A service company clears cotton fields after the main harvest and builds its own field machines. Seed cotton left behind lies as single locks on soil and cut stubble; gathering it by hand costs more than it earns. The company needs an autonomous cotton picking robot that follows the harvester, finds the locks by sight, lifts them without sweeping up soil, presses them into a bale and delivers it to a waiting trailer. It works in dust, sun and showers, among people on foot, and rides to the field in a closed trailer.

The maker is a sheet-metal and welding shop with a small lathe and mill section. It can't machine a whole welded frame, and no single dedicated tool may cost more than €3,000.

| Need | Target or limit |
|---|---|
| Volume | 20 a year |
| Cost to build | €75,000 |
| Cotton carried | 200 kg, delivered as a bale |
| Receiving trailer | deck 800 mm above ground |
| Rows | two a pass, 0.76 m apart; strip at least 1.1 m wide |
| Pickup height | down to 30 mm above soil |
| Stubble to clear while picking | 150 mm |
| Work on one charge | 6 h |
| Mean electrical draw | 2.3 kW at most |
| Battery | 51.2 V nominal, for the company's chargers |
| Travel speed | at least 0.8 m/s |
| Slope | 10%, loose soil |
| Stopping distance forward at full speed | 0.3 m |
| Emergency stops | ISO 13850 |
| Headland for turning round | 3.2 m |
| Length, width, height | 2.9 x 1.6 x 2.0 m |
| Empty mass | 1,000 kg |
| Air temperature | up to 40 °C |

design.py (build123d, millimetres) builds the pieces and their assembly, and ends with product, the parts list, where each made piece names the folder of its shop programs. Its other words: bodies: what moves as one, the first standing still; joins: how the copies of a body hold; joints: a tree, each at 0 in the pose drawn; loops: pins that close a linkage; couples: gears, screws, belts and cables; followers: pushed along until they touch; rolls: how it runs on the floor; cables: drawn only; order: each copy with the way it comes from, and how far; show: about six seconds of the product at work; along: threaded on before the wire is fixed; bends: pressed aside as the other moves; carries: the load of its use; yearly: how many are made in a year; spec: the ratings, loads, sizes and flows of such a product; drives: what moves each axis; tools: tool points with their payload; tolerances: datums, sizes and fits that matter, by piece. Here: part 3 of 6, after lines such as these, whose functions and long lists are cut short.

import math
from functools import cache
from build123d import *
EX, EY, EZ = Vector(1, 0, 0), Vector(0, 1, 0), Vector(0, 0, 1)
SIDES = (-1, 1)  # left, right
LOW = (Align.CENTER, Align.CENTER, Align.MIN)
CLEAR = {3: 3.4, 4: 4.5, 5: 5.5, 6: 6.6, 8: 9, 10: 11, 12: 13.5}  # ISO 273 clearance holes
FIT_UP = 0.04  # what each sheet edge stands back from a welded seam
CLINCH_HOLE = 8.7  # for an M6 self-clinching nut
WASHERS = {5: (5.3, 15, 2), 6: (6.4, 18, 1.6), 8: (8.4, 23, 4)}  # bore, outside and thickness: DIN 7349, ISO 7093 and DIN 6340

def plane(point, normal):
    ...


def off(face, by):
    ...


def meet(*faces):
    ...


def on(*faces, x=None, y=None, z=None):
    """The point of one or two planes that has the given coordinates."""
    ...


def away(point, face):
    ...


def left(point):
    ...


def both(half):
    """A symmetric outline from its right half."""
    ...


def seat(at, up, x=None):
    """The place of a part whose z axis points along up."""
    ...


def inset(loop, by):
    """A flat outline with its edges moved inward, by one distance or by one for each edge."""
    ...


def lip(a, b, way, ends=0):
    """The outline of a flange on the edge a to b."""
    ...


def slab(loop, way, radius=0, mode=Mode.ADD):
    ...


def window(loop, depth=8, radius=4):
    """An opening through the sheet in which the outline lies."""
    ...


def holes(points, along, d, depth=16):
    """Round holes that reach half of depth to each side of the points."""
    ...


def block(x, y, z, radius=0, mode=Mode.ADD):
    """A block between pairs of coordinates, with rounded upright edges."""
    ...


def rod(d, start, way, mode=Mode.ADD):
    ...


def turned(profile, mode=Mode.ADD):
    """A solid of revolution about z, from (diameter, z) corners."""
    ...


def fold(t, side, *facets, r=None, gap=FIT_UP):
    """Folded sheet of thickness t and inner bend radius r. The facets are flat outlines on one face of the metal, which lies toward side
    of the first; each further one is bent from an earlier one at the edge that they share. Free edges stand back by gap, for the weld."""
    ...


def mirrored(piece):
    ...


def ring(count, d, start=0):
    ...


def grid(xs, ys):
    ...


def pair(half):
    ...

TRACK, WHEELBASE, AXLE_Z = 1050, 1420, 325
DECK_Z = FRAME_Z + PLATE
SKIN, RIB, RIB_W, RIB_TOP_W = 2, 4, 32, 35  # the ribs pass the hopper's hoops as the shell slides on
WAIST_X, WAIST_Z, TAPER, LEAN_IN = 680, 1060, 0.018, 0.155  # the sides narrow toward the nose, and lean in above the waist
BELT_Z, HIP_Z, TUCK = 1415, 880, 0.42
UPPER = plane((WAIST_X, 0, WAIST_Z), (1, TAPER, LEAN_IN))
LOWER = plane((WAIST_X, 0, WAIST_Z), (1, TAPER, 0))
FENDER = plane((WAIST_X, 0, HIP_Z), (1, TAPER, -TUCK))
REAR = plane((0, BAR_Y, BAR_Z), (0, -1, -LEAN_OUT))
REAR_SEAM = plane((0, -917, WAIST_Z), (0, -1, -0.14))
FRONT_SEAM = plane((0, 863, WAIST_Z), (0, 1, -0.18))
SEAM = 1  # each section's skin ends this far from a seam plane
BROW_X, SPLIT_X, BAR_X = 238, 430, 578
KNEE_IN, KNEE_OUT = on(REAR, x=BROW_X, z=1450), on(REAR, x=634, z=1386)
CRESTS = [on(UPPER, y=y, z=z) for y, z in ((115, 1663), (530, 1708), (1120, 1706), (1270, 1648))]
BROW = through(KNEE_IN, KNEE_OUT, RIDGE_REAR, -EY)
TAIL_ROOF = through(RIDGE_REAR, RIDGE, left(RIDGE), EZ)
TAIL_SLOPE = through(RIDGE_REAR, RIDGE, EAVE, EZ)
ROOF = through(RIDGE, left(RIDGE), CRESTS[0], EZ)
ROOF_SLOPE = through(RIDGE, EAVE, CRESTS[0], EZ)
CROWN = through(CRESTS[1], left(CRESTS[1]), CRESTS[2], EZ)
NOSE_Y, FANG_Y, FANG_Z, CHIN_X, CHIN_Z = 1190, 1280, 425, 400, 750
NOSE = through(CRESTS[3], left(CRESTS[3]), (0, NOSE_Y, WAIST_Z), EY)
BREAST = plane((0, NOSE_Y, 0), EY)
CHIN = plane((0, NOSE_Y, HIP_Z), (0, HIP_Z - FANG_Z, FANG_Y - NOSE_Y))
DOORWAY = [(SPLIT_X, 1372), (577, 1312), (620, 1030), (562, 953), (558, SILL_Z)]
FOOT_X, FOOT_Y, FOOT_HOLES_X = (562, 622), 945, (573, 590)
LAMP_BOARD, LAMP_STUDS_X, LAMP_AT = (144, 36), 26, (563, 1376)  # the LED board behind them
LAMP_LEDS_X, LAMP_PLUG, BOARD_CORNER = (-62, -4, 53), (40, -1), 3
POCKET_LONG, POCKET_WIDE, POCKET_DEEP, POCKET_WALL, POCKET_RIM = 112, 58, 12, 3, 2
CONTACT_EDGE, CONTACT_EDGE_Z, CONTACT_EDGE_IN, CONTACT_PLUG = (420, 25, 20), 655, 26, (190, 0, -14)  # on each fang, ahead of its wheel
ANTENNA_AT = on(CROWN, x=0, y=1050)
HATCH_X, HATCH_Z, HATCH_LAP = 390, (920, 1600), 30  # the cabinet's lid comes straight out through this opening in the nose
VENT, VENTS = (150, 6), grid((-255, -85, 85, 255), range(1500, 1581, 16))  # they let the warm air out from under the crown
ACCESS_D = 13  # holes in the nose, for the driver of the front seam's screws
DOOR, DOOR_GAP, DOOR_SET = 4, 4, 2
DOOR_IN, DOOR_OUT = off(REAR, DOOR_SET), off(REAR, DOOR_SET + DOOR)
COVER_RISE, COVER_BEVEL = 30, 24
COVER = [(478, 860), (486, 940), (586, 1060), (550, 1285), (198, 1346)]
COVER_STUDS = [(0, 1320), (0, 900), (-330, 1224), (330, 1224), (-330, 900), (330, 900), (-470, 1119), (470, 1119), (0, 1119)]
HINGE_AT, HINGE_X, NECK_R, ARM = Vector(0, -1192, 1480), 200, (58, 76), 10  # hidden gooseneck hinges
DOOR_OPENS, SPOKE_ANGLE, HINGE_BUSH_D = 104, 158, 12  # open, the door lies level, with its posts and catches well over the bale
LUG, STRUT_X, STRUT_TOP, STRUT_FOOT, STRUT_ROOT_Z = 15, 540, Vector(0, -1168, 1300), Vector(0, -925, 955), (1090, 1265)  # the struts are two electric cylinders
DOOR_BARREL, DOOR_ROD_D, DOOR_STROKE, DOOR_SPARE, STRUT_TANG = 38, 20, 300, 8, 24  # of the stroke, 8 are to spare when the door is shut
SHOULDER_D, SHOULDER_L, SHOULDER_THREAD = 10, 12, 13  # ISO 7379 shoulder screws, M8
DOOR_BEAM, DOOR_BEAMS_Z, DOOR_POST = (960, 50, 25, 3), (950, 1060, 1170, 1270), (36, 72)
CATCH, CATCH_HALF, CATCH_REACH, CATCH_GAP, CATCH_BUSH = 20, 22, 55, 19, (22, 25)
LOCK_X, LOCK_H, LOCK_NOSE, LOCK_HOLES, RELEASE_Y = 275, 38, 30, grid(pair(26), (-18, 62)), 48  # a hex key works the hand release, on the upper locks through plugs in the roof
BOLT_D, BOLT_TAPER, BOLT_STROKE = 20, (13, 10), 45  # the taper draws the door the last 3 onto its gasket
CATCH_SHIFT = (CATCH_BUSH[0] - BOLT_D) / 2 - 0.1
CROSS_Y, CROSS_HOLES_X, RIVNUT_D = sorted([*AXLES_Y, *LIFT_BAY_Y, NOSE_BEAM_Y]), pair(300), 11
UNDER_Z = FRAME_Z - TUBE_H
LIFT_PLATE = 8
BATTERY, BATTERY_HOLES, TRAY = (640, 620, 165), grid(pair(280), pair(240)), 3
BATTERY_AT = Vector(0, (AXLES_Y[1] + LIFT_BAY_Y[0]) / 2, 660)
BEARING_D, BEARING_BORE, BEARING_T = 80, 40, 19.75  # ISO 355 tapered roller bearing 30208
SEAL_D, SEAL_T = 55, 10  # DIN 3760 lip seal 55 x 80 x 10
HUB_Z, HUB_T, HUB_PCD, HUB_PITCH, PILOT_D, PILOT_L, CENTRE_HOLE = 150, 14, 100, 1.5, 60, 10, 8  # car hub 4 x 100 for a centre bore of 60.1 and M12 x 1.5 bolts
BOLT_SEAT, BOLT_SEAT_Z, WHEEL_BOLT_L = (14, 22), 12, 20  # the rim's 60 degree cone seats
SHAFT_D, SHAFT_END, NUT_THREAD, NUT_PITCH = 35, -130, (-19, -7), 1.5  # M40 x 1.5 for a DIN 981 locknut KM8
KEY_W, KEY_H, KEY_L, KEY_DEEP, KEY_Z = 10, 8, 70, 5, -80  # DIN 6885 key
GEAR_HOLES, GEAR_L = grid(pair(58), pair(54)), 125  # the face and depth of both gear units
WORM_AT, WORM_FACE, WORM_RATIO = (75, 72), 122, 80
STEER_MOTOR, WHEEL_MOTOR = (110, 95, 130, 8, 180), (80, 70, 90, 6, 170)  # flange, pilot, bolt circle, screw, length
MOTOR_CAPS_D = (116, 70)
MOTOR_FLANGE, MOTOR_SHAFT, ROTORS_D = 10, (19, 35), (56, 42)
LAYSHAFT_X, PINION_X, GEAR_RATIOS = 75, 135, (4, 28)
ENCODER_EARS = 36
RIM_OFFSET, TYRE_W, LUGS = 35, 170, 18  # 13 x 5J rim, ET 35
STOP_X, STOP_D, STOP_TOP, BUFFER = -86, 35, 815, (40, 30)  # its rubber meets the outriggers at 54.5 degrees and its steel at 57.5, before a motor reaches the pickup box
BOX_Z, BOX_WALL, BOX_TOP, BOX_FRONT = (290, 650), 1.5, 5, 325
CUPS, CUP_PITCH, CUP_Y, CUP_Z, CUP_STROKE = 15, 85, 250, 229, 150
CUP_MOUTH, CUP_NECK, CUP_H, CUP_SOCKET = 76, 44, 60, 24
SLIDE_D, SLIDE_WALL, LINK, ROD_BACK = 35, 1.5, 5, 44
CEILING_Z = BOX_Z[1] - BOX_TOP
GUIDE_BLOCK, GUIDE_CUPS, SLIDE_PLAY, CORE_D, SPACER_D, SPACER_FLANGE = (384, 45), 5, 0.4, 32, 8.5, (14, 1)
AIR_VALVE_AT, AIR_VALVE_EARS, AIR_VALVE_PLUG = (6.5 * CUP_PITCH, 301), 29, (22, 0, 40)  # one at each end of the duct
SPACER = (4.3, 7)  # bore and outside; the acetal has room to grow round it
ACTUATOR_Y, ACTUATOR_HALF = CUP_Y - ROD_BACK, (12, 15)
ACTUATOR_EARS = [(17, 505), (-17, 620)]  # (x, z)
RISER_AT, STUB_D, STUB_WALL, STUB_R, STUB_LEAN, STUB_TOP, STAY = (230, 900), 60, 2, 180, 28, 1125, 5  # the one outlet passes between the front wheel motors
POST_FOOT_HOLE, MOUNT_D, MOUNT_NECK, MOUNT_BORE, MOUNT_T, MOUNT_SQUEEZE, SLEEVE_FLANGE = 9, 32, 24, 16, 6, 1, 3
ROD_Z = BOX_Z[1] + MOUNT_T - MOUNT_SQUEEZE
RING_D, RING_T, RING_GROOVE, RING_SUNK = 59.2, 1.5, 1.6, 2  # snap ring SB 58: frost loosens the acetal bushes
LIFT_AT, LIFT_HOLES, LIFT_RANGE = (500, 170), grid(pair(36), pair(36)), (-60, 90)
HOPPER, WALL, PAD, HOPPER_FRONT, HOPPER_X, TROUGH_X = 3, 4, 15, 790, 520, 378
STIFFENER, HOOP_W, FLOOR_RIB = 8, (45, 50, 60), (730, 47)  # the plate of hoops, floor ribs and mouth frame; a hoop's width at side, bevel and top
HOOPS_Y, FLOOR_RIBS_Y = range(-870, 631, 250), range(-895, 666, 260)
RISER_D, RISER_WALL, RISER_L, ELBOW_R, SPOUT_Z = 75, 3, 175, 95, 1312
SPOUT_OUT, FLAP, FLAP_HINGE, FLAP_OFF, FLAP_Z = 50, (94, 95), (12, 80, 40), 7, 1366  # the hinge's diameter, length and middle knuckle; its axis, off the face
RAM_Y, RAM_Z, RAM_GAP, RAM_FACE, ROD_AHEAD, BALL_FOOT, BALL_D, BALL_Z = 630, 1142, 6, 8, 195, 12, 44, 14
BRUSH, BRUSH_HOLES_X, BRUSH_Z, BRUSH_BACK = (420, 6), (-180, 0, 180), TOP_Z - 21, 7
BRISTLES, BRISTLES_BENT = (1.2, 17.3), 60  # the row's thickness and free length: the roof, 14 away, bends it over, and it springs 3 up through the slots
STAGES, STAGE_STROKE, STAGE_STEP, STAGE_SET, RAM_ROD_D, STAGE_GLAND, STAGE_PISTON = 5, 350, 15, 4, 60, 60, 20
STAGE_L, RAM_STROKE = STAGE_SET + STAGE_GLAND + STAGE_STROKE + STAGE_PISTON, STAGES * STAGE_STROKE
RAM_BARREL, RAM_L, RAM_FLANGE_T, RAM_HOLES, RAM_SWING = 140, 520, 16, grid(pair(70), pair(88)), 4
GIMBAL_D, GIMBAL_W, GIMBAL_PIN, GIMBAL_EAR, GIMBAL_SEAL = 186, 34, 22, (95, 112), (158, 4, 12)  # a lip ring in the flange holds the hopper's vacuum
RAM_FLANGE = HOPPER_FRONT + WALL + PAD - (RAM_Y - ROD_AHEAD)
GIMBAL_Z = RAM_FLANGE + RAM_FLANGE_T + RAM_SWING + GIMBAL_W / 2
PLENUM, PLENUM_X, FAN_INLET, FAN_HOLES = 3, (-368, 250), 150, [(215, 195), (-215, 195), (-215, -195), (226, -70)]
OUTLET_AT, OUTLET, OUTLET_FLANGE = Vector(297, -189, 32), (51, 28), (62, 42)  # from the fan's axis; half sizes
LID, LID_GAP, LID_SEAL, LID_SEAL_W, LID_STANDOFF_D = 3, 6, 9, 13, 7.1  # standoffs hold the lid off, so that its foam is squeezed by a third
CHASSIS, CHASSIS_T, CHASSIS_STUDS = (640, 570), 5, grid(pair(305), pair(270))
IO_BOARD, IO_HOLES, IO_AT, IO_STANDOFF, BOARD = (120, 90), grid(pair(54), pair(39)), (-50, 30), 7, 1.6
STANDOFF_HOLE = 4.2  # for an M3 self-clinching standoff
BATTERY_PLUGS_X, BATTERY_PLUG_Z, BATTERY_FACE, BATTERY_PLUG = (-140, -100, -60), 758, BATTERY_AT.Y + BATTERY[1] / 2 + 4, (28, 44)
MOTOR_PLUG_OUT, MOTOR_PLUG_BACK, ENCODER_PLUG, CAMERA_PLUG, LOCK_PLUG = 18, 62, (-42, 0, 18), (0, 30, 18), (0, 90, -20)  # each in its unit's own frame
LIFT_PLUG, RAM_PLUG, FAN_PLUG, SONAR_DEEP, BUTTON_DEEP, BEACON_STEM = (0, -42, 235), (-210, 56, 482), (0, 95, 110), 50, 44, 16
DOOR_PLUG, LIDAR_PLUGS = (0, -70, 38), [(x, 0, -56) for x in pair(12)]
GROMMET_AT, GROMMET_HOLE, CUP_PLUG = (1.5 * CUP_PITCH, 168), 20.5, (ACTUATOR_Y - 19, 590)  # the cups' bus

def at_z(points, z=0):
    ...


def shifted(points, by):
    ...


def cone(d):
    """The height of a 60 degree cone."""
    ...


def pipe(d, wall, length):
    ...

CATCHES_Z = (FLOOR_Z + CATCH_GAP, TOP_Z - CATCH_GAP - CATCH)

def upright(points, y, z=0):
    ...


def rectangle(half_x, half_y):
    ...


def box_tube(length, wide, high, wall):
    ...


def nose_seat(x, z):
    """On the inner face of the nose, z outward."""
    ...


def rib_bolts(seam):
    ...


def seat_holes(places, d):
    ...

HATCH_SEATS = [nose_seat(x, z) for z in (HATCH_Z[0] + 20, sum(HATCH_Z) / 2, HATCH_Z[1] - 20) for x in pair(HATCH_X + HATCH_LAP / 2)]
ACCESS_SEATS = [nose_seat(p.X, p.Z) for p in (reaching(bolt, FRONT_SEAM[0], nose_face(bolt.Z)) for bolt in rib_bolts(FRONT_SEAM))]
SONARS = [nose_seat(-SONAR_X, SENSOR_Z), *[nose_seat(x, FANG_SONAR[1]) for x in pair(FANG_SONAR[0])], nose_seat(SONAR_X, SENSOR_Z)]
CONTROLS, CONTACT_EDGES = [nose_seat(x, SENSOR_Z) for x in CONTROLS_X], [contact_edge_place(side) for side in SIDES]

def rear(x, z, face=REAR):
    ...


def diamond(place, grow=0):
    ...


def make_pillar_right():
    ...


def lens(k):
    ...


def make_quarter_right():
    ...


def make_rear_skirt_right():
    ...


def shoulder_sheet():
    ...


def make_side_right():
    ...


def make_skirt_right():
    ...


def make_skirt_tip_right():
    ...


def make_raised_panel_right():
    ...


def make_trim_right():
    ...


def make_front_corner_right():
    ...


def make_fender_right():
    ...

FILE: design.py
def make_nose():
    waist, hip = on(LOWER, y=NOSE_Y, z=WAIST_Z), on(LOWER, y=NOSE_Y, z=HIP_Z)
    with BuildPart() as part:
        fold(SKIN, EY, both([CRESTS[3], waist]), both(CRESTS[2:]), both([meet(CROWN, UPPER, off(FRONT_SEAM, SEAM)), CRESTS[2]]), both([waist, hip]),
             both([hip, on(FENDER, CHIN, z=FANG_Z), on(CHIN, x=CHIN_X, z=FANG_Z), on(CHIN, x=CHIN_X, z=CHIN_Z - 60), on(CHIN, x=CHIN_X - 60, z=CHIN_Z)]))
        for face, zs in ((BREAST, (HATCH_Z[0], WAIST_Z + 30)), (NOSE, (WAIST_Z - 30, HATCH_Z[1]))):
            window(both([on(face, x=HATCH_X, z=z) for z in zs]), 8, 20)
        for places, d in ((HATCH_SEATS, CLINCH_HOLE), (ACCESS_SEATS, ACCESS_D), (SONARS, 18.5), (CONTROLS, 22.5),
                          ([place * Pos(CONTACT_PLUG[0], 0) for place in CONTACT_EDGES], 13), ([seat(ANTENNA_AT, CROWN[0])], 20.5)):
            seat_holes(places, d)
    return part.part


def make_service_cover():
    upper, lower, x = off(NOSE, SKIN), off(BREAST, SKIN), HATCH_X + HATCH_LAP
    facets = [both([on(upper, lower, x=x), on(face, x=x, z=z + way * HATCH_LAP / 2), on(face, x=x - HATCH_LAP / 2, z=z + way * HATCH_LAP)])
              for face, z, way in ((upper, HATCH_Z[1], 1), (lower, HATCH_Z[0], -1))]
    with BuildPart() as part:
        fold(SKIN, EY, *facets)
        seat_holes(HATCH_SEATS, CLEAR[6])
        with Locations(*[nose_seat(*at) for at in VENTS]):
            Box(*VENT, 8 * SKIN, mode=Mode.SUBTRACT)
    return part.part


def rib(seam, way, cap):
    """The hoop at one end of a shell section: way is the side of the seam that it lies on. Those of the two caps stand on folded feet."""
    roofs = ((TAIL_SLOPE, TAIL_ROOF) if cap else (ROOF_SLOPE, ROOF)) if seam is REAR_SEAM else (CROWN,)
    walls, foot_z = (LOWER, UPPER, *roofs), DECK_Z if cap else HIP_Z + 12

    def edge(widths):
        faces = [off(wall, min(-way * depth * wall[0].dot(seam[0]) for depth in (SEAM, RIB)) - w) for wall, w in zip(walls, widths)]
        return [on(faces[0], seam, z=HIP_Z + 12), *[meet(a, b, seam) for a, b in zip(faces, faces[1:])]]

    outer, inner = edge([0] * 4), edge([RIB_W, RIB_W, RIB_TOP_W, RIB_TOP_W])
    toe = [on(seam, x=x, z=foot_z) for x in FOOT_X]
    boot = [on(seam, x=inner[0].X, z=960), on(seam, x=FOOT_X[0], z=925), *toe, on(seam, x=FOOT_X[1], z=HIP_Z + 12)] if cap else inner[:1]
    half = [*reversed(inner[1:]), *boot, *outer]
    foot = lip(*toe, (0, math.copysign(FOOT_Y, toe[0].Y) - toe[0].Y, 0))
    with BuildPart() as part:
        fold(RIB, seam[0] * way, both(half), *([foot, [left(p) for p in foot]] if cap else []), r=5)
        holes(rib_bolts(seam), seam[0], CLINCH_HOLE if seam[0].Y * way < 0 else CLEAR[6])
        if cap:
            holes([(side * x, math.copysign(FOOT_Y - 22, toe[0].Y), DECK_Z) for side in SIDES for x in FOOT_HOLES_X], EZ, CLINCH_HOLE)
    return part.part


def make_tail_rib():
    return rib(REAR_SEAM, 1, True)


def make_rear_rib():
    return rib(REAR_SEAM, -1, False)


def make_front_rib():
    return rib(FRONT_SEAM, -1, False)


def make_nose_rib():
    return rib(FRONT_SEAM, 1, True)


def make_button_pocket():
    """Put in from outside: its rim takes a blow on the button."""
    with BuildPart() as part:
        slab(diamond(Pos(0, 0, SKIN), POCKET_RIM), EZ * POCKET_RIM, 6)
        slab(diamond(Pos(0, 0, SKIN), -0.5), -EZ * (SKIN + POCKET_DEEP + POCKET_WALL), 4)
        slab(diamond(Pos(0, 0, -POCKET_DEEP), -0.5 - POCKET_WALL), EZ * 2 * POCKET_DEEP, 2, Mode.SUBTRACT)
        holes([(0, 0, -POCKET_DEEP)], EZ, 22.5)  # IEC 60947-5-1 panel hole
    return part.part


def make_lamp_board():
    with BuildPart() as part:
        block(pair(LAMP_BOARD[0] / 2), pair(LAMP_BOARD[1] / 2), (0, BOARD), BOARD_CORNER)
        holes([(x, 0, 0) for x in pair(LAMP_STUDS_X)], EZ, 6.4)
    return part.part


# ---------------------------------------------------------------- rear door


def make_door_plate():
    edge = [rear(x, z, DOOR_IN) for x, z in (*reversed(DOORWAY), (SPLIT_X, on(REAR, BROW, x=SPLIT_X).Z - 1), (BROW_X, KNEE_IN.Z - 1))]
    with BuildPart() as part:
        slab(inset(both(edge), DOOR_GAP), DOOR_IN[0] * DOOR, 3)
        holes([rear(x, z, DOOR_IN) for x, z in COVER_STUDS], REAR[0], CLEAR[6])
    return part.part


def make_door_beam():
    return box_tube(*DOOR_BEAM)


def make_door_post():
    low, high = (rear(-LUG / 2, z, DOOR_IN) for z in (CATCHES_Z[0] + CATCH, CATCHES_Z[1]))
    end, belly = (EY * deep for deep in DOOR_POST)
    with BuildPart() as part:
        slab([low, high, high + end, high + (low - high) / 3 + belly, low + (high - low) / 3 + belly, low + end], EX * LUG)
    return part.part


def cover_outlines():
    """The door cover's face, and the foot of its bevels on the door plate; right halves."""
    face = both([rear(x, z, off(DOOR_OUT, COVER_RISE)) for x, z in COVER])
    foot = inset([p - REAR[0] * COVER_RISE for p in face], [-COVER_BEVEL] * (len(face) - 1) + [0])
    return face[:len(COVER)], foot[:len(COVER)]


MITRES = [0, 0.4, 0, 0.4]  # gaps at the ends of each bevel


def make_door_cover():
    face, foot = cover_outlines()
    bevels = [inset([face[k], face[k + 1], foot[k + 1], foot[k]], MITRES) for k in range(1, len(COVER) - 1)]
    with BuildPart() as part:
        fold(SKIN, REAR[0], both(face), *bevels, *[[left(p) for p in bevel] for bevel in bevels], inset(both([face[-1], foot[-1]]), MITRES[::-1]),
             lip(face[0], left(face[0]), REAR[0] * -COVER_RISE))
    return part.part


@cache
def make_door_wing_right():
    face, foot = cover_outlines()
    edge = [rear(x - DOOR_GAP, z, DOOR_OUT) for x, z in DOORWAY[2:4]]
    heel = foot[1] + (foot[0] - foot[1]).normalized() * 2 * SKIN
    with BuildPart() as part:
        fold(SKIN, REAR[0], [foot[0], heel, foot[2] + (edge[0] - foot[2]) * 0.3, *edge, rear(DOORWAY[4][0] - DOOR_GAP, foot[0].Z, DOOR_OUT)],
             inset([foot[0], foot[1], face[1], face[0]], [0, 0.6, 0, 0]))
    return part.part


def swung(radius, degrees):
    """A point about the door's hinge, in its (y, z); 0 degrees is straight back, 90 straight down."""
    return -radius * math.cos(math.radians(degrees)), -radius * math.sin(math.radians(degrees))


def make_hinge_arm():
    door = plane(DOOR_IN[0] * DOOR_IN[1] - HINGE_AT, DOOR_IN[0])
    with BuildPart() as part:
        with BuildSketch(Plane.YZ):
            Circle(NECK_R[1])
            Circle(NECK_R[0], mode=Mode.SUBTRACT)
            Polygon((0, 0), *[swung(2 * NECK_R[1], a) for a in (20, 90, SPOKE_ANGLE)], align=None, mode=Mode.INTERSECT)
            with Locations(Pos(*swung((NECK_R[1] - 9) / 2, SPOKE_ANGLE)) * Rot(0, 0, SPOKE_ANGLE)):
                SlotCenterToCenter(NECK_R[1] - 9, 18)
            Circle(11)
            Circle(HINGE_BUSH_D / 2, mode=Mode.SUBTRACT)
        extrude(amount=ARM)
        split(bisect_by=Plane(door[0] * door[1], z_dir=door[0]), keep=Keep.BOTTOM)
    return part.part


def lug(reach, thick, d, shift=0, half=13):
    """An eye about the origin, whose foot lies reach away along +x; its hole lies shift nearer to the foot."""
    with BuildPart() as part:
        with BuildSketch():
            Rectangle(reach, 2 * half, align=(Align.MIN, Align.CENTER))
            Circle(half)
            with Locations((shift, 0)):
                Circle(d / 2, mode=Mode.SUBTRACT)
        extrude(amount=thick)
    return part.part


def make_strut_lug():
    return lug(away(STRUT_TOP, DOOR_IN), LUG, 8)


def make_strut_bracket():
    """About the strut's foot; it hangs from the first hoop's leg."""
    leg, (low, high) = HOOPS_Y[0] + STIFFENER - STRUT_FOOT.Y, (z - STRUT_FOOT.Z for z in STRUT_ROOT_Z)
    with BuildPart() as part:
        with BuildSketch(Plane.YZ):
            Polygon((5, -12), (48, 6), (leg, low - 20), (leg, high), (leg - 12, high), (18, low), (18, 24), (5, 12), align=None)
            Circle(13)
            Circle(4, mode=Mode.SUBTRACT)
        extrude(amount=LUG / 2, both=True)
    return part.part


def make_catch():
    """The bolt bears on the far side of its bush."""
    return lug(CATCH_REACH, CATCH, CATCH_BUSH[1], CATCH_SHIFT, CATCH_HALF)


# ---------------------------------------------------------------- lenses, and the left hand of each shell piece

def make_outer_lens_right():
    return lens(0)


def make_middle_lens_right():
    return lens(1)


def make_inner_lens_right():
    return lens(2)


def make_outer_lens_left():
    return mirrored(make_outer_lens_right())


def make_middle_lens_left():
    return mirrored(make_middle_lens_right())


def make_inner_lens_left():
    return mirrored(make_inner_lens_right())


def make_pillar_left():
    return mirrored(make_pillar_right())


def make_quarter_left():
    return mirrored(make_quarter_right())


def make_rear_skirt_left():
    return mirrored(make_rear_skirt_right())


def make_shoulder_left():
    return mirrored(shoulder_sheet())


def make_side_left():
    return mirrored(make_side_right())


def make_skirt_left():
    return mirrored(make_skirt_right())


def make_skirt_tip_left():
    return mirrored(make_skirt_tip_right())


def make_raised_panel_left():
    return mirrored(make_raised_panel_right())


def make_trim_left():
    return mirrored(make_trim_right())


def make_front_corner_left():
    return mirrored(make_front_corner_right())


def make_fender_left():
    return mirrored(make_fender_right())


def make_door_wing_left():
    return mirrored(make_door_wing_right())

# ---------------------------------------------------------------- bought: fasteners

HEADS = {3: (5.5, 2.5), 4: (7, 3), 5: (8.5, 4), 6: (10, 5), 8: (13, 6), 10: (16, 8), 12: (18, 10)}  # ISO 4762 head and key
BUTTON_HEADS = {5: (9.5, 3), 6: (10.5, 4)}  # ISO 7380


def hexagon(across, z, height, mode=Mode.ADD):
    slab(at_z(ring(6, across / math.cos(math.pi / 6)), z), EZ * height, mode=mode)


def shank(d, length):
    return [(d, 0), (d, 0.6 - length), (d - 1.2, -length), (0, -length)]


@cache
def make_cap_screw(d, length):
    head, key = HEADS[d]
    with BuildPart() as part:
        turned([(0, d), (head - d / 5, d), (head, 0.9 * d), (head, 0), *shank(d, length)])
        hexagon(key, d, -0.55 * d, Mode.SUBTRACT)
    return part.part


@cache
def make_button_screw(d, length):
    (head, key), high = BUTTON_HEADS[d], 0.55 * d
    with BuildPart() as part:
        turned([(0, high), (0.8 * d, high), (0.76 * head, 0.7 * high), (head, 0.15 * high), (head, 0), *shank(d, length)])
        hexagon(key, high, -0.35 * d, Mode.SUBTRACT)
    return part.part


CONE_END = BOLT_SEAT_Z - cone(BOLT_SEAT[1] - 13)


def make_wheel_bolt():
    """z = 0 is the small end of its cone."""
    top = cone(23 - 13)
    with BuildPart() as part:
        turned([(0, top + 2), (23, top + 2), (23, top), (13, 0), *shank(12, WHEEL_BOLT_L)])
        hexagon(17, top + 2, 11)
    return part.part


def make_rivet(d, grip):
    with BuildPart() as part:
        head = [(d, 0), (1.75 * d, 0), (1.5 * d, 0.3 * d), (0.8 * d, 0.52 * d), (0, 0.6 * d)]
        turned([*reversed(head), *[(across, -grip - z) for across, z in head]])
    return part.part


def make_large_washer(size):
    bore, d, thick = WASHERS[size]
    return pipe(d, (d - bore) / 2, thick)

def make_shoulder_screw():
    """z = 0 is the end of its shoulder."""
    top = SHOULDER_L + 7
    with BuildPart() as part:
        turned([(0, top), (16, top), (16, SHOULDER_L), (SHOULDER_D - 0.03, SHOULDER_L), (SHOULDER_D - 0.03, 0), *shank(8, SHOULDER_THREAD)])
        hexagon(5, top, -4, Mode.SUBTRACT)
    return part.part


def sleeve(profile):
    with BuildPart() as part:
        turned(profile)
    return part.part


def make_rivet_nut():
    return sleeve([(8, 0), (RIVNUT_D, 0), (RIVNUT_D, -16), (8, -16)])


def make_clinch_nut():
    return sleeve([(6, -0.9), (CLINCH_HOLE, -0.9), (CLINCH_HOLE, 0), (11, 0), (11, 4), (6, 4)])


def make_weld_standoff(length):
    """Its flange, on top, is welded to the sheet."""
    return sleeve([(6, 0), (12, 0), (12, length - 2), (20, length - 2), (20, length - FIT_UP), (6, length - FIT_UP)])


def make_board_standoff():
    return pipe(STANDOFF_HOLE, 0.6, CHASSIS_T + IO_STANDOFF)


def make_guide_spacer():
    (flange, thick), (bore, d), high = SPACER_FLANGE, SPACER, GUIDE_BLOCK[1]
    with BuildPart() as part:
        turned([(bore, -thick), (flange, -thick), (flange, 0), (d, 0), (d, high), (bore, high)])
    return part.part


def make_lid_standoff():
    """z = 0 is the rim's inner face, where it is closed."""
    return sleeve([(0, 0), (LID_STANDOFF_D, 0), (LID_STANDOFF_D, WALL + LID_GAP), (5, WALL + LID_GAP), (5, WALL), (0, WALL)])


def make_snap_ring():
    with BuildPart() as part:
        add(pipe(RING_D, 2.3, RING_T))
        block((0, RING_D), pair(3), (0, RING_T), mode=Mode.SUBTRACT)
    return part.part


def make_hinge_bush():
    return pipe(HINGE_BUSH_D + 0.06, 1.01, ARM)


def make_catch_bush():
    return pipe(CATCH_BUSH[1] + 0.05, (CATCH_BUSH[1] + 0.05 - CATCH_BUSH[0]) / 2, CATCH)


SLEEVE_L = BOX_TOP + 2 * (MOUNT_T - MOUNT_SQUEEZE)


def make_rod_mount():
    """z = 0 is the top of its plate."""
    low = -BOX_TOP - MOUNT_T
    return sleeve([(MOUNT_BORE, MOUNT_T), (MOUNT_D, MOUNT_T), (MOUNT_D, 0), (MOUNT_NECK, 0), (MOUNT_NECK, -BOX_TOP), (MOUNT_D, -BOX_TOP), (MOUNT_D - 4, low), (MOUNT_BORE, low)])


def make_rod_sleeve():
    return sleeve([(12.5, 0), (MOUNT_BORE, 0), (MOUNT_BORE, -SLEEVE_L), (30, -SLEEVE_L), (30, -SLEEVE_L - SLEEVE_FLANGE), (12.5, -SLEEVE_L - SLEEVE_FLANGE)])


def make_blanking_plug():
    return sleeve([(0, SKIN + 1.5), (16, SKIN + 1), (16, SKIN), (ACCESS_D, SKIN), (ACCESS_D, 0), (ACCESS_D + 1.5, 0), (ACCESS_D - 1, -3), (9, -3), (9, SKIN - 1), (0, SKIN - 1)])


def make_panel_nut(d, across, high):
    with BuildPart() as part:
        hexagon(across, 0, high)
        holes([(0, 0, 0)], EZ, d, 3 * high)
    return part.part


# ---------------------------------------------------------------- bought: bearings, wheels and drives

def make_bearing_outer_ring():
    return sleeve([(66, 0), (BEARING_D - 2, 0), (BEARING_D, 1), (BEARING_D, 16), (74, 16)])


def make_bearing_inner_ring():
    """The inner ring with its rollers and cage."""
    return sleeve([(BEARING_BORE, 1.75), (66.82, 1.75), (73.69, 15.5), (57, 18), (57, BEARING_T), (BEARING_BORE + 2, BEARING_T), (BEARING_BORE, BEARING_T - 1)])


def make_lip_seal():
    return sleeve([(SEAL_D, 1), (SEAL_D + 8, 1), (SEAL_D + 8, 7), (BEARING_D - 8, 7), (BEARING_D - 8, 0), (BEARING_D, 0), (BEARING_D, SEAL_T), (SEAL_D + 3, SEAL_T), (SEAL_D, 5)])


def make_locknut():
    with BuildPart() as part:
        turned([(BEARING_BORE, 0), (50, 0), (58, 2.5), (58, 9), (BEARING_BORE, 9)])
        with PolarLocations(29, 4):
            Box(5, 6, 20, mode=Mode.SUBTRACT)
    return part.part


def make_key():
    with BuildPart() as part:
        with BuildSketch(Plane.YZ.offset(SHAFT_D / 2 - KEY_DEEP)):
            SlotOverall(KEY_L, KEY_W, rotation=90)
        extrude(amount=KEY_H)
    return part.part


BEAD_D, RIM_D, RIM_HALF, DISC, SIDEWALL_RIBS = 330, 370, 64, 5, ((394, 80), (518, 86))


def make_rim():
    """z outboard from the middle of the tyre."""
    lip_z, face, deep = RIM_HALF + 11, RIM_OFFSET + DISC, cone(BOLT_SEAT[1] - BOLT_SEAT[0])
    outside = [(RIM_D, lip_z - 3), (RIM_D - 10, RIM_HALF), (BEAD_D, RIM_HALF), (BEAD_D, 44), (312, 38), (300, 24), (300, -20), (BEAD_D, -38),
               (BEAD_D, -RIM_HALF), (RIM_D - 10, -RIM_HALF), (RIM_D, 3 - lip_z)]
    inside = [(RIM_D - 2, -lip_z), (RIM_D - 14, -RIM_HALF - 3), (BEAD_D - 6, -RIM_HALF - 3), (BEAD_D - 6, -40), (294, -22), (294, 4)]
    disc = [(284, 8), (236, 42), (200, 46), (150, RIM_OFFSET), (PILOT_D + 0.1, RIM_OFFSET), (PILOT_D + 0.1, face + 5), (PILOT_D + 8, face + 5), (PILOT_D + 12, face),
            (148, face), (198, 51), (240, 47), (294, 12)]
    with BuildPart() as part:
        turned([*outside, *inside, *disc, (294, 26), (307, 40), (BEAD_D - 6, 46), (BEAD_D - 6, RIM_HALF + 3), (RIM_D - 14, RIM_HALF + 3), (RIM_D - 2, lip_z)])
        with Locations(*at_z(ring(4, HUB_PCD, 45), RIM_OFFSET)):
            Cone(15, 13, BOLT_SEAT_Z, align=LOW)
            Cylinder(BOLT_SEAT[0] / 2, BOLT_SEAT_Z, align=LOW, mode=Mode.SUBTRACT)
            with Locations(EZ * (BOLT_SEAT_Z - deep)):
                Cone(BOLT_SEAT[0] / 2, BOLT_SEAT[1] / 2, deep, align=LOW, mode=Mode.SUBTRACT)
        holes(at_z(ring(14, 264), 28), EZ, 19, 44)
        rod(8, (0, 154, 33), (0, -16, 30))  # valve
    return part.part


def carcass(foot, curve):
    """A ring about z whose section is symmetric: from (diameter, z) corners at its foot it runs on in a smooth curve over the crown."""
    foot, curve = ([(d / 2, z) for d, z in points] for points in (foot, curve))
    with BuildSketch(Plane.XZ) as section:
        with BuildLine():
            Polyline(*[(r, -z) for r, z in reversed(foot)], *foot)
            Spline(foot[-1], *curve, *[(r, -z) for r, z in reversed(curve[:-1])], (foot[-1][0], -foot[-1][1]))
        make_face()
    revolve(section.sketch, Axis.Z)


def make_tyre():
    half, crown, inside = TYRE_W / 2, 2 * AXLE_Z, [(BEAD_D - 2, 50), (430, 68), (500, 70), (545, 60), (574, 25)]
    with BuildPart() as lug:
        carcass([(530, 70), (536, half - 2), (crown - 28, half - 4)], [(crown - 7, 42), (crown, 0)])
        slab([(-250, -y, z) for y, z in ((46, -10), (60, 4), (13, 56), (13, half), (-13, half), (-13, 48))], -EX * 80, mode=Mode.INTERSECT)
        block((20 - AXLE_Z, 42 - AXLE_Z), pair(5), (half - 8, half), mode=Mode.SUBTRACT)
    with BuildPart() as part:
        carcass([(BEAD_D, RIM_HALF), (RIM_D - 10, RIM_HALF), (RIM_D + 4, 74)], [(420, 82), (490, half), (552, 77), (586, 52), (602, 0)])
        for side, (d, z) in grid(SIDES, SIDEWALL_RIBS):
            turned([(d - 8, side * (z - 5)), (d - 3, side * z), (d + 3, side * z), (d + 8, side * (z - 5))])
        for row, start in ((lug.part, 0.5), (lug.part.mirror(Plane.XY), 0)):
            add([Rot(0, 0, 360 * (k + start) / LUGS) * row.mirror(Plane.XY) for k in range(LUGS)])
        turned([*inside, *[(d, -z) for d, z in reversed(inside)]], Mode.SUBTRACT)
    return part.part


def plug_body(d, tip):
    """A round plug that stands out sideways from the z axis."""
    rod(d, (0, 0, tip[2]), (*tip[:2], 0))


def motor_plug(size):
    return size[0] / 2 + MOTOR_PLUG_OUT, 0, size[4] - MOTOR_PLUG_BACK


def servo_motor(size, rotor_d, cap_d):
    """z = 0 is its flange; the shaft points down, the plug toward +x."""
    square, pilot, circle, screw, length = size
    with BuildPart() as part:
        block(pair(square / 2), pair(square / 2), (0, length - 40), 8)
        turned([(0, length - 40), (cap_d, length - 40), (cap_d, length - 18), (cap_d + 3, length - 18), (cap_d + 3, length - 8), (cap_d, length - 8),
                (cap_d, length - 3), (cap_d - 6, length), (cap_d - 14, length), (cap_d - 14, length - 2), (0, length - 2)])
        rod(pilot, (0, 0, 0), -EZ * 3)
        for x, y in ring(4, circle, 45):
            rod(2 * screw + 3, (x, y, MOTOR_FLANGE), EZ * length, Mode.SUBTRACT)
            rod(2 * screw + 9, (x * 1.12, y * 1.12, MOTOR_FLANGE), EZ * length, Mode.SUBTRACT)
        holes(at_z(ring(4, circle, 45)), EZ, CLEAR[screw], 3 * MOTOR_FLANGE)
        plug_body(22, motor_plug(size))
        turned([(0, -3), (MOTOR_SHAFT[0] + 0.06, -3), (MOTOR_SHAFT[0] + 0.06, 20), (rotor_d + 1, 20), (rotor_d + 1, length - 70), (12.06, length - 70), (12.06, length - 20), (0, length - 20)], Mode.SUBTRACT)
    return part.part


def keyed_shaft(start, way, play=0, mode=Mode.ADD):
    """A motor's shaft with its key, or the bore that takes it."""
    with Locations(seat(start, way, EX)):
        Cylinder((MOTOR_SHAFT[0] + play) / 2, Vector(way).length, align=LOW, mode=mode)
        Box(12 + play, 6 + play, Vector(way).length - 6, align=(Align.MIN, Align.CENTER, Align.MIN), mode=mode)


def servo_rotor(size, rotor_d):
    length, (d, stub) = size[4], MOTOR_SHAFT
    with BuildPart() as part:
        turned([(0, -10), (d, -10), (d, 20.1), (rotor_d, 20.1), (rotor_d, length - 70.1), (12, length - 70.1), (12, length - 21), (0, length - 21)])
        keyed_shaft((0, 0, -10), -EZ * (stub - 10))
    return part.part


def make_steering_motor_stator():
    return servo_motor(STEER_MOTOR, ROTORS_D[0], MOTOR_CAPS_D[0])


def make_steering_motor_rotor():
    return servo_rotor(STEER_MOTOR, ROTORS_D[0])


def make_wheel_motor_stator():
    return servo_motor(WHEEL_MOTOR, ROTORS_D[1], MOTOR_CAPS_D[1])


def make_wheel_motor_rotor():
    return servo_rotor(WHEEL_MOTOR, ROTORS_D[1])


def gear_face():
    """What both gear units have toward their plate: a recess for the locknut and screw heads, and four tapped holes."""
    rod(128, (0, 0, 0), EZ * 12, Mode.SUBTRACT)
    rod(50.06, (0, 0, 0), EZ * GEAR_L, Mode.SUBTRACT)
    for x, y in GEAR_HOLES:
        rod(10, (x, y, 0), EZ * 20, Mode.SUBTRACT)


def hollow_output(d, low, high):
    with BuildPart() as part:
        turned([(SHAFT_D + 0.02, 13), (50, 13), (50, low), (d, low), (d, high), (50, high), (50, GEAR_L - 4), (SHAFT_D + 0.02, GEAR_L - 4)])
        block((0, SHAFT_D / 2 + 3.3), pair(KEY_W / 2 + 0.01), (0, GEAR_L), mode=Mode.SUBTRACT)
    return part.part


def make_worm_wheel():
    return hollow_output(119, WORM_AT[1] - 15, WORM_AT[1] + 15)


def make_output_gear():
    return hollow_output(113, 30, 56)


def make_steering_reducer():
    (x, z), (square, pilot, circle, screw, _) = WORM_AT, STEER_MOTOR
    with BuildPart() as part:
        rod(180, (0, 0, 0), EZ * 22)
        rod(156, (0, 0, 0), EZ * GEAR_L)
        block((10, x + 42), pair(86), (z - 45, z + 45), 12)
        rod(70, (x, 0, z), EY * WORM_FACE)
        slab(upright(shifted(rectangle(square / 2, square / 2), (x, z)), WORM_FACE), -EY * 16, 8)
        gear_face()
        rod(120, EZ * (z - 15.1), EZ * 30.2, Mode.SUBTRACT)
        rod(30.06, (x, -70, z), EY * (WORM_FACE + 70), Mode.SUBTRACT)
        rod(38, (x, 60, z), EY * 20, Mode.SUBTRACT)
        rod(pilot + 0.04, (x, WORM_FACE, z), -EY * 4, Mode.SUBTRACT)
        for u, v in ring(4, circle, 45):
            rod(screw, (x + u, WORM_FACE, z + v), -EY * 16, Mode.SUBTRACT)
        for y in pair(ENCODER_EARS):
            rod(5, (0, y, GEAR_L), -EZ * 12, Mode.SUBTRACT)
    return part.part


def make_worm():
    """Along z, which is 0 at the motor's flange."""
    with BuildPart() as part:
        turned([(0, -5), (30, -5), (30, 79.9 - WORM_FACE), (37, 79.9 - WORM_FACE), (37, 60.1 - WORM_FACE), (30, 60.1 - WORM_FACE), (30, -WORM_FACE - 69), (0, -WORM_FACE - 69)])
        keyed_shaft((0, 0, -4), -EZ * (MOTOR_SHAFT[1] + 3), 0.04, Mode.SUBTRACT)
    return part.part


def make_wheel_gearbox():
    _, pilot, circle, screw, _ = WHEEL_MOTOR
    outline = [(-72, -56), (-60, -68), (185, -68), (215, -40), (215, 40), (185, 68), (-60, 68), (-72, 56)]
    with BuildPart() as part:
        slab(at_z(outline), EZ * GEAR_L, 6)
        block((-50, 54), pair(61), (GEAR_L, GEAR_L + 14), 8)
        for x, y in grid((-40, 44), pair(51)):  # the cover's screws
            rod(12, (x, y, GEAR_L + 14), -EZ * 6, Mode.SUBTRACT)
            rod(10, (x, y, GEAR_L + 8), EZ * 6)
        rod(16, (68, 0, GEAR_L), EZ * 6)  # oil plug
        block((62, 76), (18, 60), (GEAR_L, GEAR_L + 1), 1)  # rating plate
        gear_face()
        rod(50.06, EZ * GEAR_L, EZ * 14, Mode.SUBTRACT)
        rod(114, EZ * 29.9, EZ * 26.2, Mode.SUBTRACT)
        rod(36.06, (LAYSHAFT_X, 0, 20), EZ * 70, Mode.SUBTRACT)
        rod(91, (LAYSHAFT_X, 0, 61.9), EZ * 20.2, Mode.SUBTRACT)
        rod(30.06, (PINION_X, 0, 55), EZ * 70, Mode.SUBTRACT)
        rod(38, (PINION_X, 0, 95), EZ * 15, Mode.SUBTRACT)
        rod(pilot + 0.04, (PINION_X, 0, GEAR_L), -EZ * 4, Mode.SUBTRACT)
        for u, v in ring(4, circle, 45):
            rod(screw, (PINION_X + u, v, GEAR_L), -EZ * 14, Mode.SUBTRACT)
    return part.part


def make_layshaft():
    return sleeve([(0, 20.1), (36, 20.1), (36, 62), (89, 62), (89, 82), (36, 82), (36, 89.9), (0, 89.9)])


def make_input_pinion():
    with BuildPart() as part:
        turned([(0, -5), (30, -5), (30, -15.1), (37, -15.1), (37, -29.9), (30, -29.9), (30, -69), (0, -69)])
        keyed_shaft((0, 0, -4), -EZ * (MOTOR_SHAFT[1] + 3), 0.04, Mode.SUBTRACT)
    return part.part


def make_shaft_cap():
    return sleeve([(0, 2), (20, 2), (24, 4), (52, 4), (56, 0), (50.06, 0), (50.06, -8), (46, -8), (46, 0), (0, 0)])


def make_steering_encoder():
    with BuildPart() as part:
        block(pair(10), pair(ENCODER_EARS + 7), (0, 4), 6)
        rod(58, (0, 0, 0), EZ * 30)
        rod(22, (0, 0, 0), EZ * 4, Mode.SUBTRACT)
        plug_body(12, ENCODER_PLUG)
        holes([(0, y, 0) for y in pair(ENCODER_EARS)], EZ, CLEAR[5])
    return part.part


def make_encoder_magnet():
    with BuildPart() as part:
        turned([(0, 0), *shank(10, 12)])
        hexagon(17, 0, 7)
    return part.part


def cylinder_case(half, low, high, rod_d, piston_d, bore):
    """The tube of an electric cylinder along z: the rod leaves at low, and the piston runs over bore."""
    block(pair(half[0]), pair(half[1]), (low, high), 4)
    rod(rod_d + 0.1, EZ * (low - 20), EZ * (bore[0] - low + 20), Mode.SUBTRACT)
    rod(piston_d + 0.1, EZ * bore[0], EZ * (bore[1] - bore[0]), Mode.SUBTRACT)


def cylinder_rod(d, piston_d, length, thread):
    """z = 0 is its tapped end."""
    return sleeve([(0, 2 * thread), (thread, 2 * thread), (thread, 0), (d, 0), (d, length - 10), (piston_d, length - 10), (piston_d, length), (0, length)])


LINK_TOP = CUP_Z + CUP_H + 1 + LINK
CUP_ROD_L, LIFT_ROD_L = 275, 220


def make_cup_rod():
    return cylinder_rod(10, 16, CUP_ROD_L, 6)


def make_lift_rod():
    return cylinder_rod(30, 40, LIFT_ROD_L, 12)


def stage_outside(d):
    end = STAGE_L - STAGE_PISTON
    return [(d, 0), (d, end), (d + 4, end), (d + 4, STAGE_L), (0, STAGE_L)]


def stage_bore(d):
    """The room in which a stage of diameter d runs."""
    return [(0, STAGE_L - STAGE_SET), (d + 4.1, STAGE_L - STAGE_SET), (d + 4.1, STAGE_GLAND), (d + 0.1, STAGE_GLAND), (d + 0.1, 0)]


def make_ram_rod():
    with BuildPart() as part:
        turned([(0, 0), *stage_outside(RAM_ROD_D)])
        with Locations(EZ * BALL_Z):
            Sphere(BALL_D / 2 + 0.02, mode=Mode.SUBTRACT)
    return part.part


def make_ram_foot():
    with BuildPart() as part:
        turned([(0, -BALL_FOOT), (RAM_ROD_D, -BALL_FOOT), (RAM_ROD_D, -3), (30, -3), (30, BALL_Z), (0, BALL_Z)])
        with Locations(EZ * BALL_Z):
            Sphere(BALL_D / 2)
        rod(12, -EZ * BALL_FOOT, EZ * 24, Mode.SUBTRACT)
    return part.part


def make_ram_gimbal():
    """The barrel's trunnions lie in it along x, and its own pins point along y."""
    with BuildPart() as part:
        Cylinder(GIMBAL_D / 2, GIMBAL_W)
        rod(GIMBAL_PIN, -EY * GIMBAL_EAR[1], EY * 2 * GIMBAL_EAR[1])
        holes([(0, 0, 0)], EZ, RAM_BARREL + RAM_SWING, GIMBAL_W)
        holes([(0, 0, 0)], EX, GIMBAL_PIN + 0.04, GIMBAL_D)
    return part.part


def make_ram_flange():
    pin = GIMBAL_Z - RAM_FLANGE
    with BuildPart() as part:
        block(pair(90), pair(GIMBAL_EAR[1]), (0, RAM_FLANGE_T), 12)
        for side in SIDES:
            block(pair(GIMBAL_PIN + 4), sorted(side * y for y in GIMBAL_EAR), (0, pin + GIMBAL_PIN))
        holes([(0, 0, 0)], EZ, RAM_BARREL + 2 * RAM_SWING, 3 * RAM_FLANGE_T)
        rod(GIMBAL_SEAL[0], EZ * GIMBAL_SEAL[1], EZ * (GIMBAL_SEAL[2] - GIMBAL_SEAL[1]), Mode.SUBTRACT)
        holes([(0, 0, pin)], EY, GIMBAL_PIN + 0.04, 2 * GIMBAL_EAR[1])
        holes(at_z(RAM_HOLES), EZ, CLEAR[10], 3 * RAM_FLANGE_T)
    return part.part


def make_gimbal_seal():
    (d, low, high), heel, lip_d = GIMBAL_SEAL, RAM_BARREL + 2 * RAM_SWING, RAM_BARREL - 1
    return sleeve([(d, low), (d, high), (lip_d, high), (lip_d, high - 1), (heel, high - 3), (heel, low)])


def make_ram_stage(k):
    d = RAM_ROD_D + k * STAGE_STEP
    return sleeve([*stage_outside(d), *stage_bore(d - STAGE_STEP)])


def make_cup_actuator():
    top = LINK_TOP + CUP_ROD_L
    with BuildPart() as part:
        for x, z in ACTUATOR_EARS:
            block(sorted((0, x * 1.3)), (11, 15), (z - 7, z + 7))
        block(pair(11), (CUP_PLUG[0] - ACTUATOR_Y, -10), (CUP_PLUG[1] - 24, CUP_PLUG[1] + 6))
        cylinder_case(ACTUATOR_HALF, 395, CEILING_Z - 8, 10, 16, (top - 10 - CUP_STROKE, top))
        holes([(x, 13, z) for x, z in ACTUATOR_EARS], EY, CLEAR[4])
    return part.part


def make_lift_cylinder():
    """z = 0 is the lift plate's top."""
    top = ROD_Z + LIFT_ROD_L - UNDER_Z
    with BuildPart() as part:
        block(pair(46), pair(46), (0, 10), 8)
        rod(40, (0, 0, 0), -EZ * LIFT_PLATE)
        plug_body(14, LIFT_PLUG)
        rod(50, (0, 54, 120), EZ * 105)  # motor, beside the tube
        block(pair(27), (0, 81), (225, 260), 4)
        cylinder_case((27, 27), 0, 260, 30, 40, (top - 10 + LIFT_RANGE[0], top + LIFT_RANGE[1]))
        holes(at_z(LIFT_HOLES), EZ, CLEAR[8], 30)
    return part.part


def make_ram_cylinder():
    """z = 0 is the rod's end, drawn in."""
    mouth, (x, y, z) = STAGES * STAGE_SET, RAM_PLUG
    with BuildPart() as part:
        rod(RAM_BARREL, EZ * mouth, EZ * (RAM_L - mouth))
        rod(GIMBAL_PIN, (-GIMBAL_D / 2, 0, GIMBAL_Z), EX * GIMBAL_D)
        rod(76, EZ * z, EX * (x - 35))  # motor
        rod(22, (x, 0, z), EY * y)
        turned([(d, mouth + at) for d, at in (*stage_bore(RAM_ROD_D + (STAGES - 1) * STAGE_STEP), (0, 0))], Mode.SUBTRACT)
    return part.part


def bristle_roots(mode):
    (length, thick), (row, _) = BRUSH, BRISTLES
    block(pair(length / 2), (BRUSH_BACK / 2, BRUSH_BACK), (thick / 2, thick / 2 + row), mode=mode)


def make_brush_holder():
    """About the row of its screws, y up."""
    length, thick = BRUSH
    with BuildPart() as part:
        block(pair(length / 2 + 2), pair(BRUSH_BACK), (0, thick))
        bristle_roots(Mode.SUBTRACT)
        holes([(x, 0, 0) for x in BRUSH_HOLES_X], EZ, CLEAR[5])
    return part.part


def make_screen_brush():
    """The bristles, as they trail along the roof."""
    (length, thick), (row, free) = BRUSH, BRISTLES
    radius = free / math.radians(BRISTLES_BENT)
    with BuildPart() as part:
        with BuildSketch(Plane.XZ.offset(-BRUSH_BACK)):
            with Locations((0, thick / 2 + row / 2)):
                Rectangle(length, row)
        revolve(axis=Axis((0, BRUSH_BACK, thick / 2 + row - radius), -EX), revolution_arc=BRISTLES_BENT)
        bristle_roots(Mode.ADD)
    return part.part


def make_flap_hinge():
    """Along x: the pin, and the two outer knuckles with their weld fins."""
    d, length, middle = FLAP_HINGE
    with BuildPart() as part:
        rod(d, -EX * length / 2, EX * length)
        block(pair(length / 2), (0, FLAP_OFF), pair(WALL / 2))
        block(pair(middle / 2 + 0.2), pair(d), pair(d), mode=Mode.SUBTRACT)
        rod(d / 2, -EX * length / 2, EX * length)
    return part.part


def make_flap_knuckle():
    d, _, middle = FLAP_HINGE
    with BuildPart() as part:
        rod(d, -EX * middle / 2, EX * middle)
        block(pair(middle / 2), (0, d / 2), (-FLAP_OFF, -WALL))
        holes([(0, 0, 0)], EX, d / 2 + 0.1, middle)
    return part.part


def make_riser_elbow():
    with BuildPart() as part:
        with BuildSketch():
            Circle(RISER_D / 2)
            Circle(RISER_D / 2 - RISER_WALL, mode=Mode.SUBTRACT)
        revolve(axis=Axis((0, -ELBOW_R, 0), EX), revolution_arc=90)
    return part.part


def make_air_valve():
    """z = 0 is its flange; it is drawn shut, and takes air by the slots in its side."""
    with BuildPart() as part:
        block(pair(AIR_VALVE_EARS + 6), pair(19), (0, 4), 8)
        turned([(0, 0), (38, 0), (38, 26), (30, 26), (30, 66), (0, 66)])
        plug_body(12, AIR_VALVE_PLUG)
        with Locations(EZ * 15):
            with PolarLocations(16, 6):
                Box(12, 9, 16, mode=Mode.SUBTRACT)
        holes([(x, 0, 0) for x in pair(AIR_VALVE_EARS)], EZ, CLEAR[4])
    return part.part


VOLUTE, IMPELLER_D = (195, 240, 64), 370


def scroll(grow):
    """The fan's spiral, which ends in its outlet toward +x."""
    tongue = OUTLET_AT.Y + OUTLET[0] + grow
    start = math.asin(tongue / (VOLUTE[0] + grow))
    turns = [(VOLUTE[0] + (VOLUTE[1] - VOLUTE[0]) * k / 12 + grow, start + (1.5 * math.pi - start) * k / 12) for k in range(13)]
    points = [(r * math.cos(a), r * math.sin(a)) for r, a in turns]
    with BuildSketch() as outline:
        with BuildLine():
            Spline(*points)
            Polyline(points[-1], (300 - grow, points[-1][1]), (300 - grow, tongue), points[0])
        make_face()
    return outline.sketch


def make_fan():
    with BuildPart() as part:
        extrude(scroll(3), VOLUTE[2])
        with BuildSketch():
            for x, y in FAN_HOLES:
                SlotCenterPoint((0.8 * x, 0.8 * y), (x, y), 28)
        extrude(amount=4)
        slab([OUTLET_AT + Vector(0, y, z) for y, z in rectangle(*OUTLET_FLANGE)], -EX * 8, 4)
        rod(150, EZ * VOLUTE[2], EZ * 130)
        plug_body(24, FAN_PLUG)
        extrude(Pos(0, 0, 4) * scroll(0), VOLUTE[2] - 8, mode=Mode.SUBTRACT)
        for y in range(10 - VOLUTE[1], -140, 10):  # guard on the outlet
            block((294, 297), (y - 1, y + 1), (0, VOLUTE[2]))
        rod(FAN_INLET, (0, 0, 0), EZ * 5, Mode.SUBTRACT)
        turned([(0, 50), (24.06, 50), (24.06, 85), (91, 85), (91, 160), (24.06, 160), (24.06, 180), (0, 180)], Mode.SUBTRACT)
        holes(at_z(FAN_HOLES), EZ, CLEAR[8], 8)
    return part.part


def make_fan_impeller():
    with BuildPart() as part:
        turned([(0, 36), (40, 40), (56, 53), (IMPELLER_D, 53), (IMPELLER_D, 56), (24, 56), (24, 85.1), (90, 85.1), (90, 159.9), (24, 159.9), (24, 179), (0, 179)])
        with BuildSketch(Plane.XY.offset(8)):
            with PolarLocations(125, 9):
                Rectangle(118, 3, rotation=-30)
        extrude(amount=45)
    return part.part


STRUT_L = (STRUT_TOP - STRUT_FOOT).length
BARREL_END = STRUT_L - STRUT_TANG - DOOR_SPARE
PISTON_TOP = BARREL_END - 12 - DOOR_STROKE + DOOR_SPARE


def strut_eye(at, toward):
    half = SHOULDER_L / 2 - 0.3
    block(pair(half), pair(7), sorted((at, at + toward * STRUT_TANG)))
    rod(20, (-half, 0, at), EX * 2 * half)
    holes([(0, 0, at)], EX, HINGE_BUSH_D, 2 * SHOULDER_L)


def make_door_cylinder():
    """z = 0 is its foot's eye; the gear case at that end carries the motor beside the barrel."""
    motor = -DOOR_BARREL - 2
    with BuildPart() as part:
        rod(DOOR_BARREL, EZ * STRUT_TANG, EZ * (BARREL_END - STRUT_TANG))
        rod(DOOR_BARREL, (0, motor, STRUT_TANG), EZ * 110)
        block(pair(DOOR_BARREL / 2 + 1), (1.5 * motor, -motor / 2), (STRUT_TANG, STRUT_TANG + 26), 18)
        plug_body(12, DOOR_PLUG)
        strut_eye(0, 1)
        rod(DOOR_ROD_D + 0.1, EZ * PISTON_TOP, EZ * BARREL_END, Mode.SUBTRACT)
        rod(DOOR_ROD_D + 8.1, EZ * (PISTON_TOP - 10 - DOOR_SPARE), EZ * (DOOR_STROKE + 10), Mode.SUBTRACT)
    return part.part


def make_door_rod():
    with BuildPart() as part:
        rod(DOOR_ROD_D + 8, EZ * PISTON_TOP, -EZ * 10)
        rod(DOOR_ROD_D, EZ * PISTON_TOP, EZ * (STRUT_L - STRUT_TANG - PISTON_TOP))
        strut_eye(STRUT_L, -1)
    return part.part


def make_door_lock():
    """z = 0 is the face that it lies on; its nose reaches through pad and sheet, and the bolt leaves it toward +z."""
    with BuildPart() as part:
        block(pair(36), (-25, 80), (-LOCK_H, 0), 6)
        turned([(0, -70), (36, -70), (36, 0), (LOCK_NOSE, 0), (LOCK_NOSE, PAD + HOPPER - 1), (0, PAD + HOPPER - 1)])
        rod(14, LOCK_PLUG, -EY * 12)
        slab(at_z(shifted(ring(6, 7), (0, RELEASE_Y)), -LOCK_H), EZ * 8, mode=Mode.SUBTRACT)
        rod(BOLT_D + 0.1, -EZ * 20, EZ * 40, Mode.SUBTRACT)
        rod(26.1, -EZ * 12, -EZ * (8 + BOLT_STROKE), Mode.SUBTRACT)
        holes(at_z(LOCK_HOLES), EZ, CLEAR[8], 3 * LOCK_H)
    return part.part


def make_lock_bolt():
    tip = PAD + BOLT_STROKE
    return sleeve([(0, -20), (26, -20), (26, -12), (BOLT_D, -12), (BOLT_D, tip - BOLT_TAPER[1]), (BOLT_TAPER[0], tip), (0, tip)])


def make_riser_seal():
    return sleeve([(STUB_D - 2, -8), (RISER_D + 8, -8), (RISER_D + 8, 16), (RISER_D - 2, 16), (RISER_D - 2, 0), (RISER_D - 7, 0), (RISER_D - 7, -4), (STUB_D - 2, -6)])


def make_stop_buffer():
    return pipe(BUFFER[0], (BUFFER[0] - STOP_D + 1.5) / 2, BUFFER[1])


# ---------------------------------------------------------------- bought: electrics

def make_battery():
    w, d, h = BATTERY
    with BuildPart() as part:
        block(pair(w / 2), pair(d / 2), (0, h), 10)
        for x, y in BATTERY_HOLES:
            rod(8, (x, y, 0), EZ * 20, Mode.SUBTRACT)
        for y, size in zip(pair(60), (44, 34)):  # charging socket and isolator
            rod(size, (-w / 2, y, 32), -EX * 24)
        for x in BATTERY_PLUGS_X:
            rod(24, (x, d / 2, BATTERY_PLUG_Z - BATTERY_AT.Z), EY * 4)
            rod(18, (x, d / 2, BATTERY_PLUG_Z - BATTERY_AT.Z), EY * 18)
    return part.part


def make_battery_plug():
    d, length = BATTERY_PLUG
    return sleeve([(0, 15), (18, 15), (18, 0), (d, 0), (d, length - 14), (20, length), (0, length)])
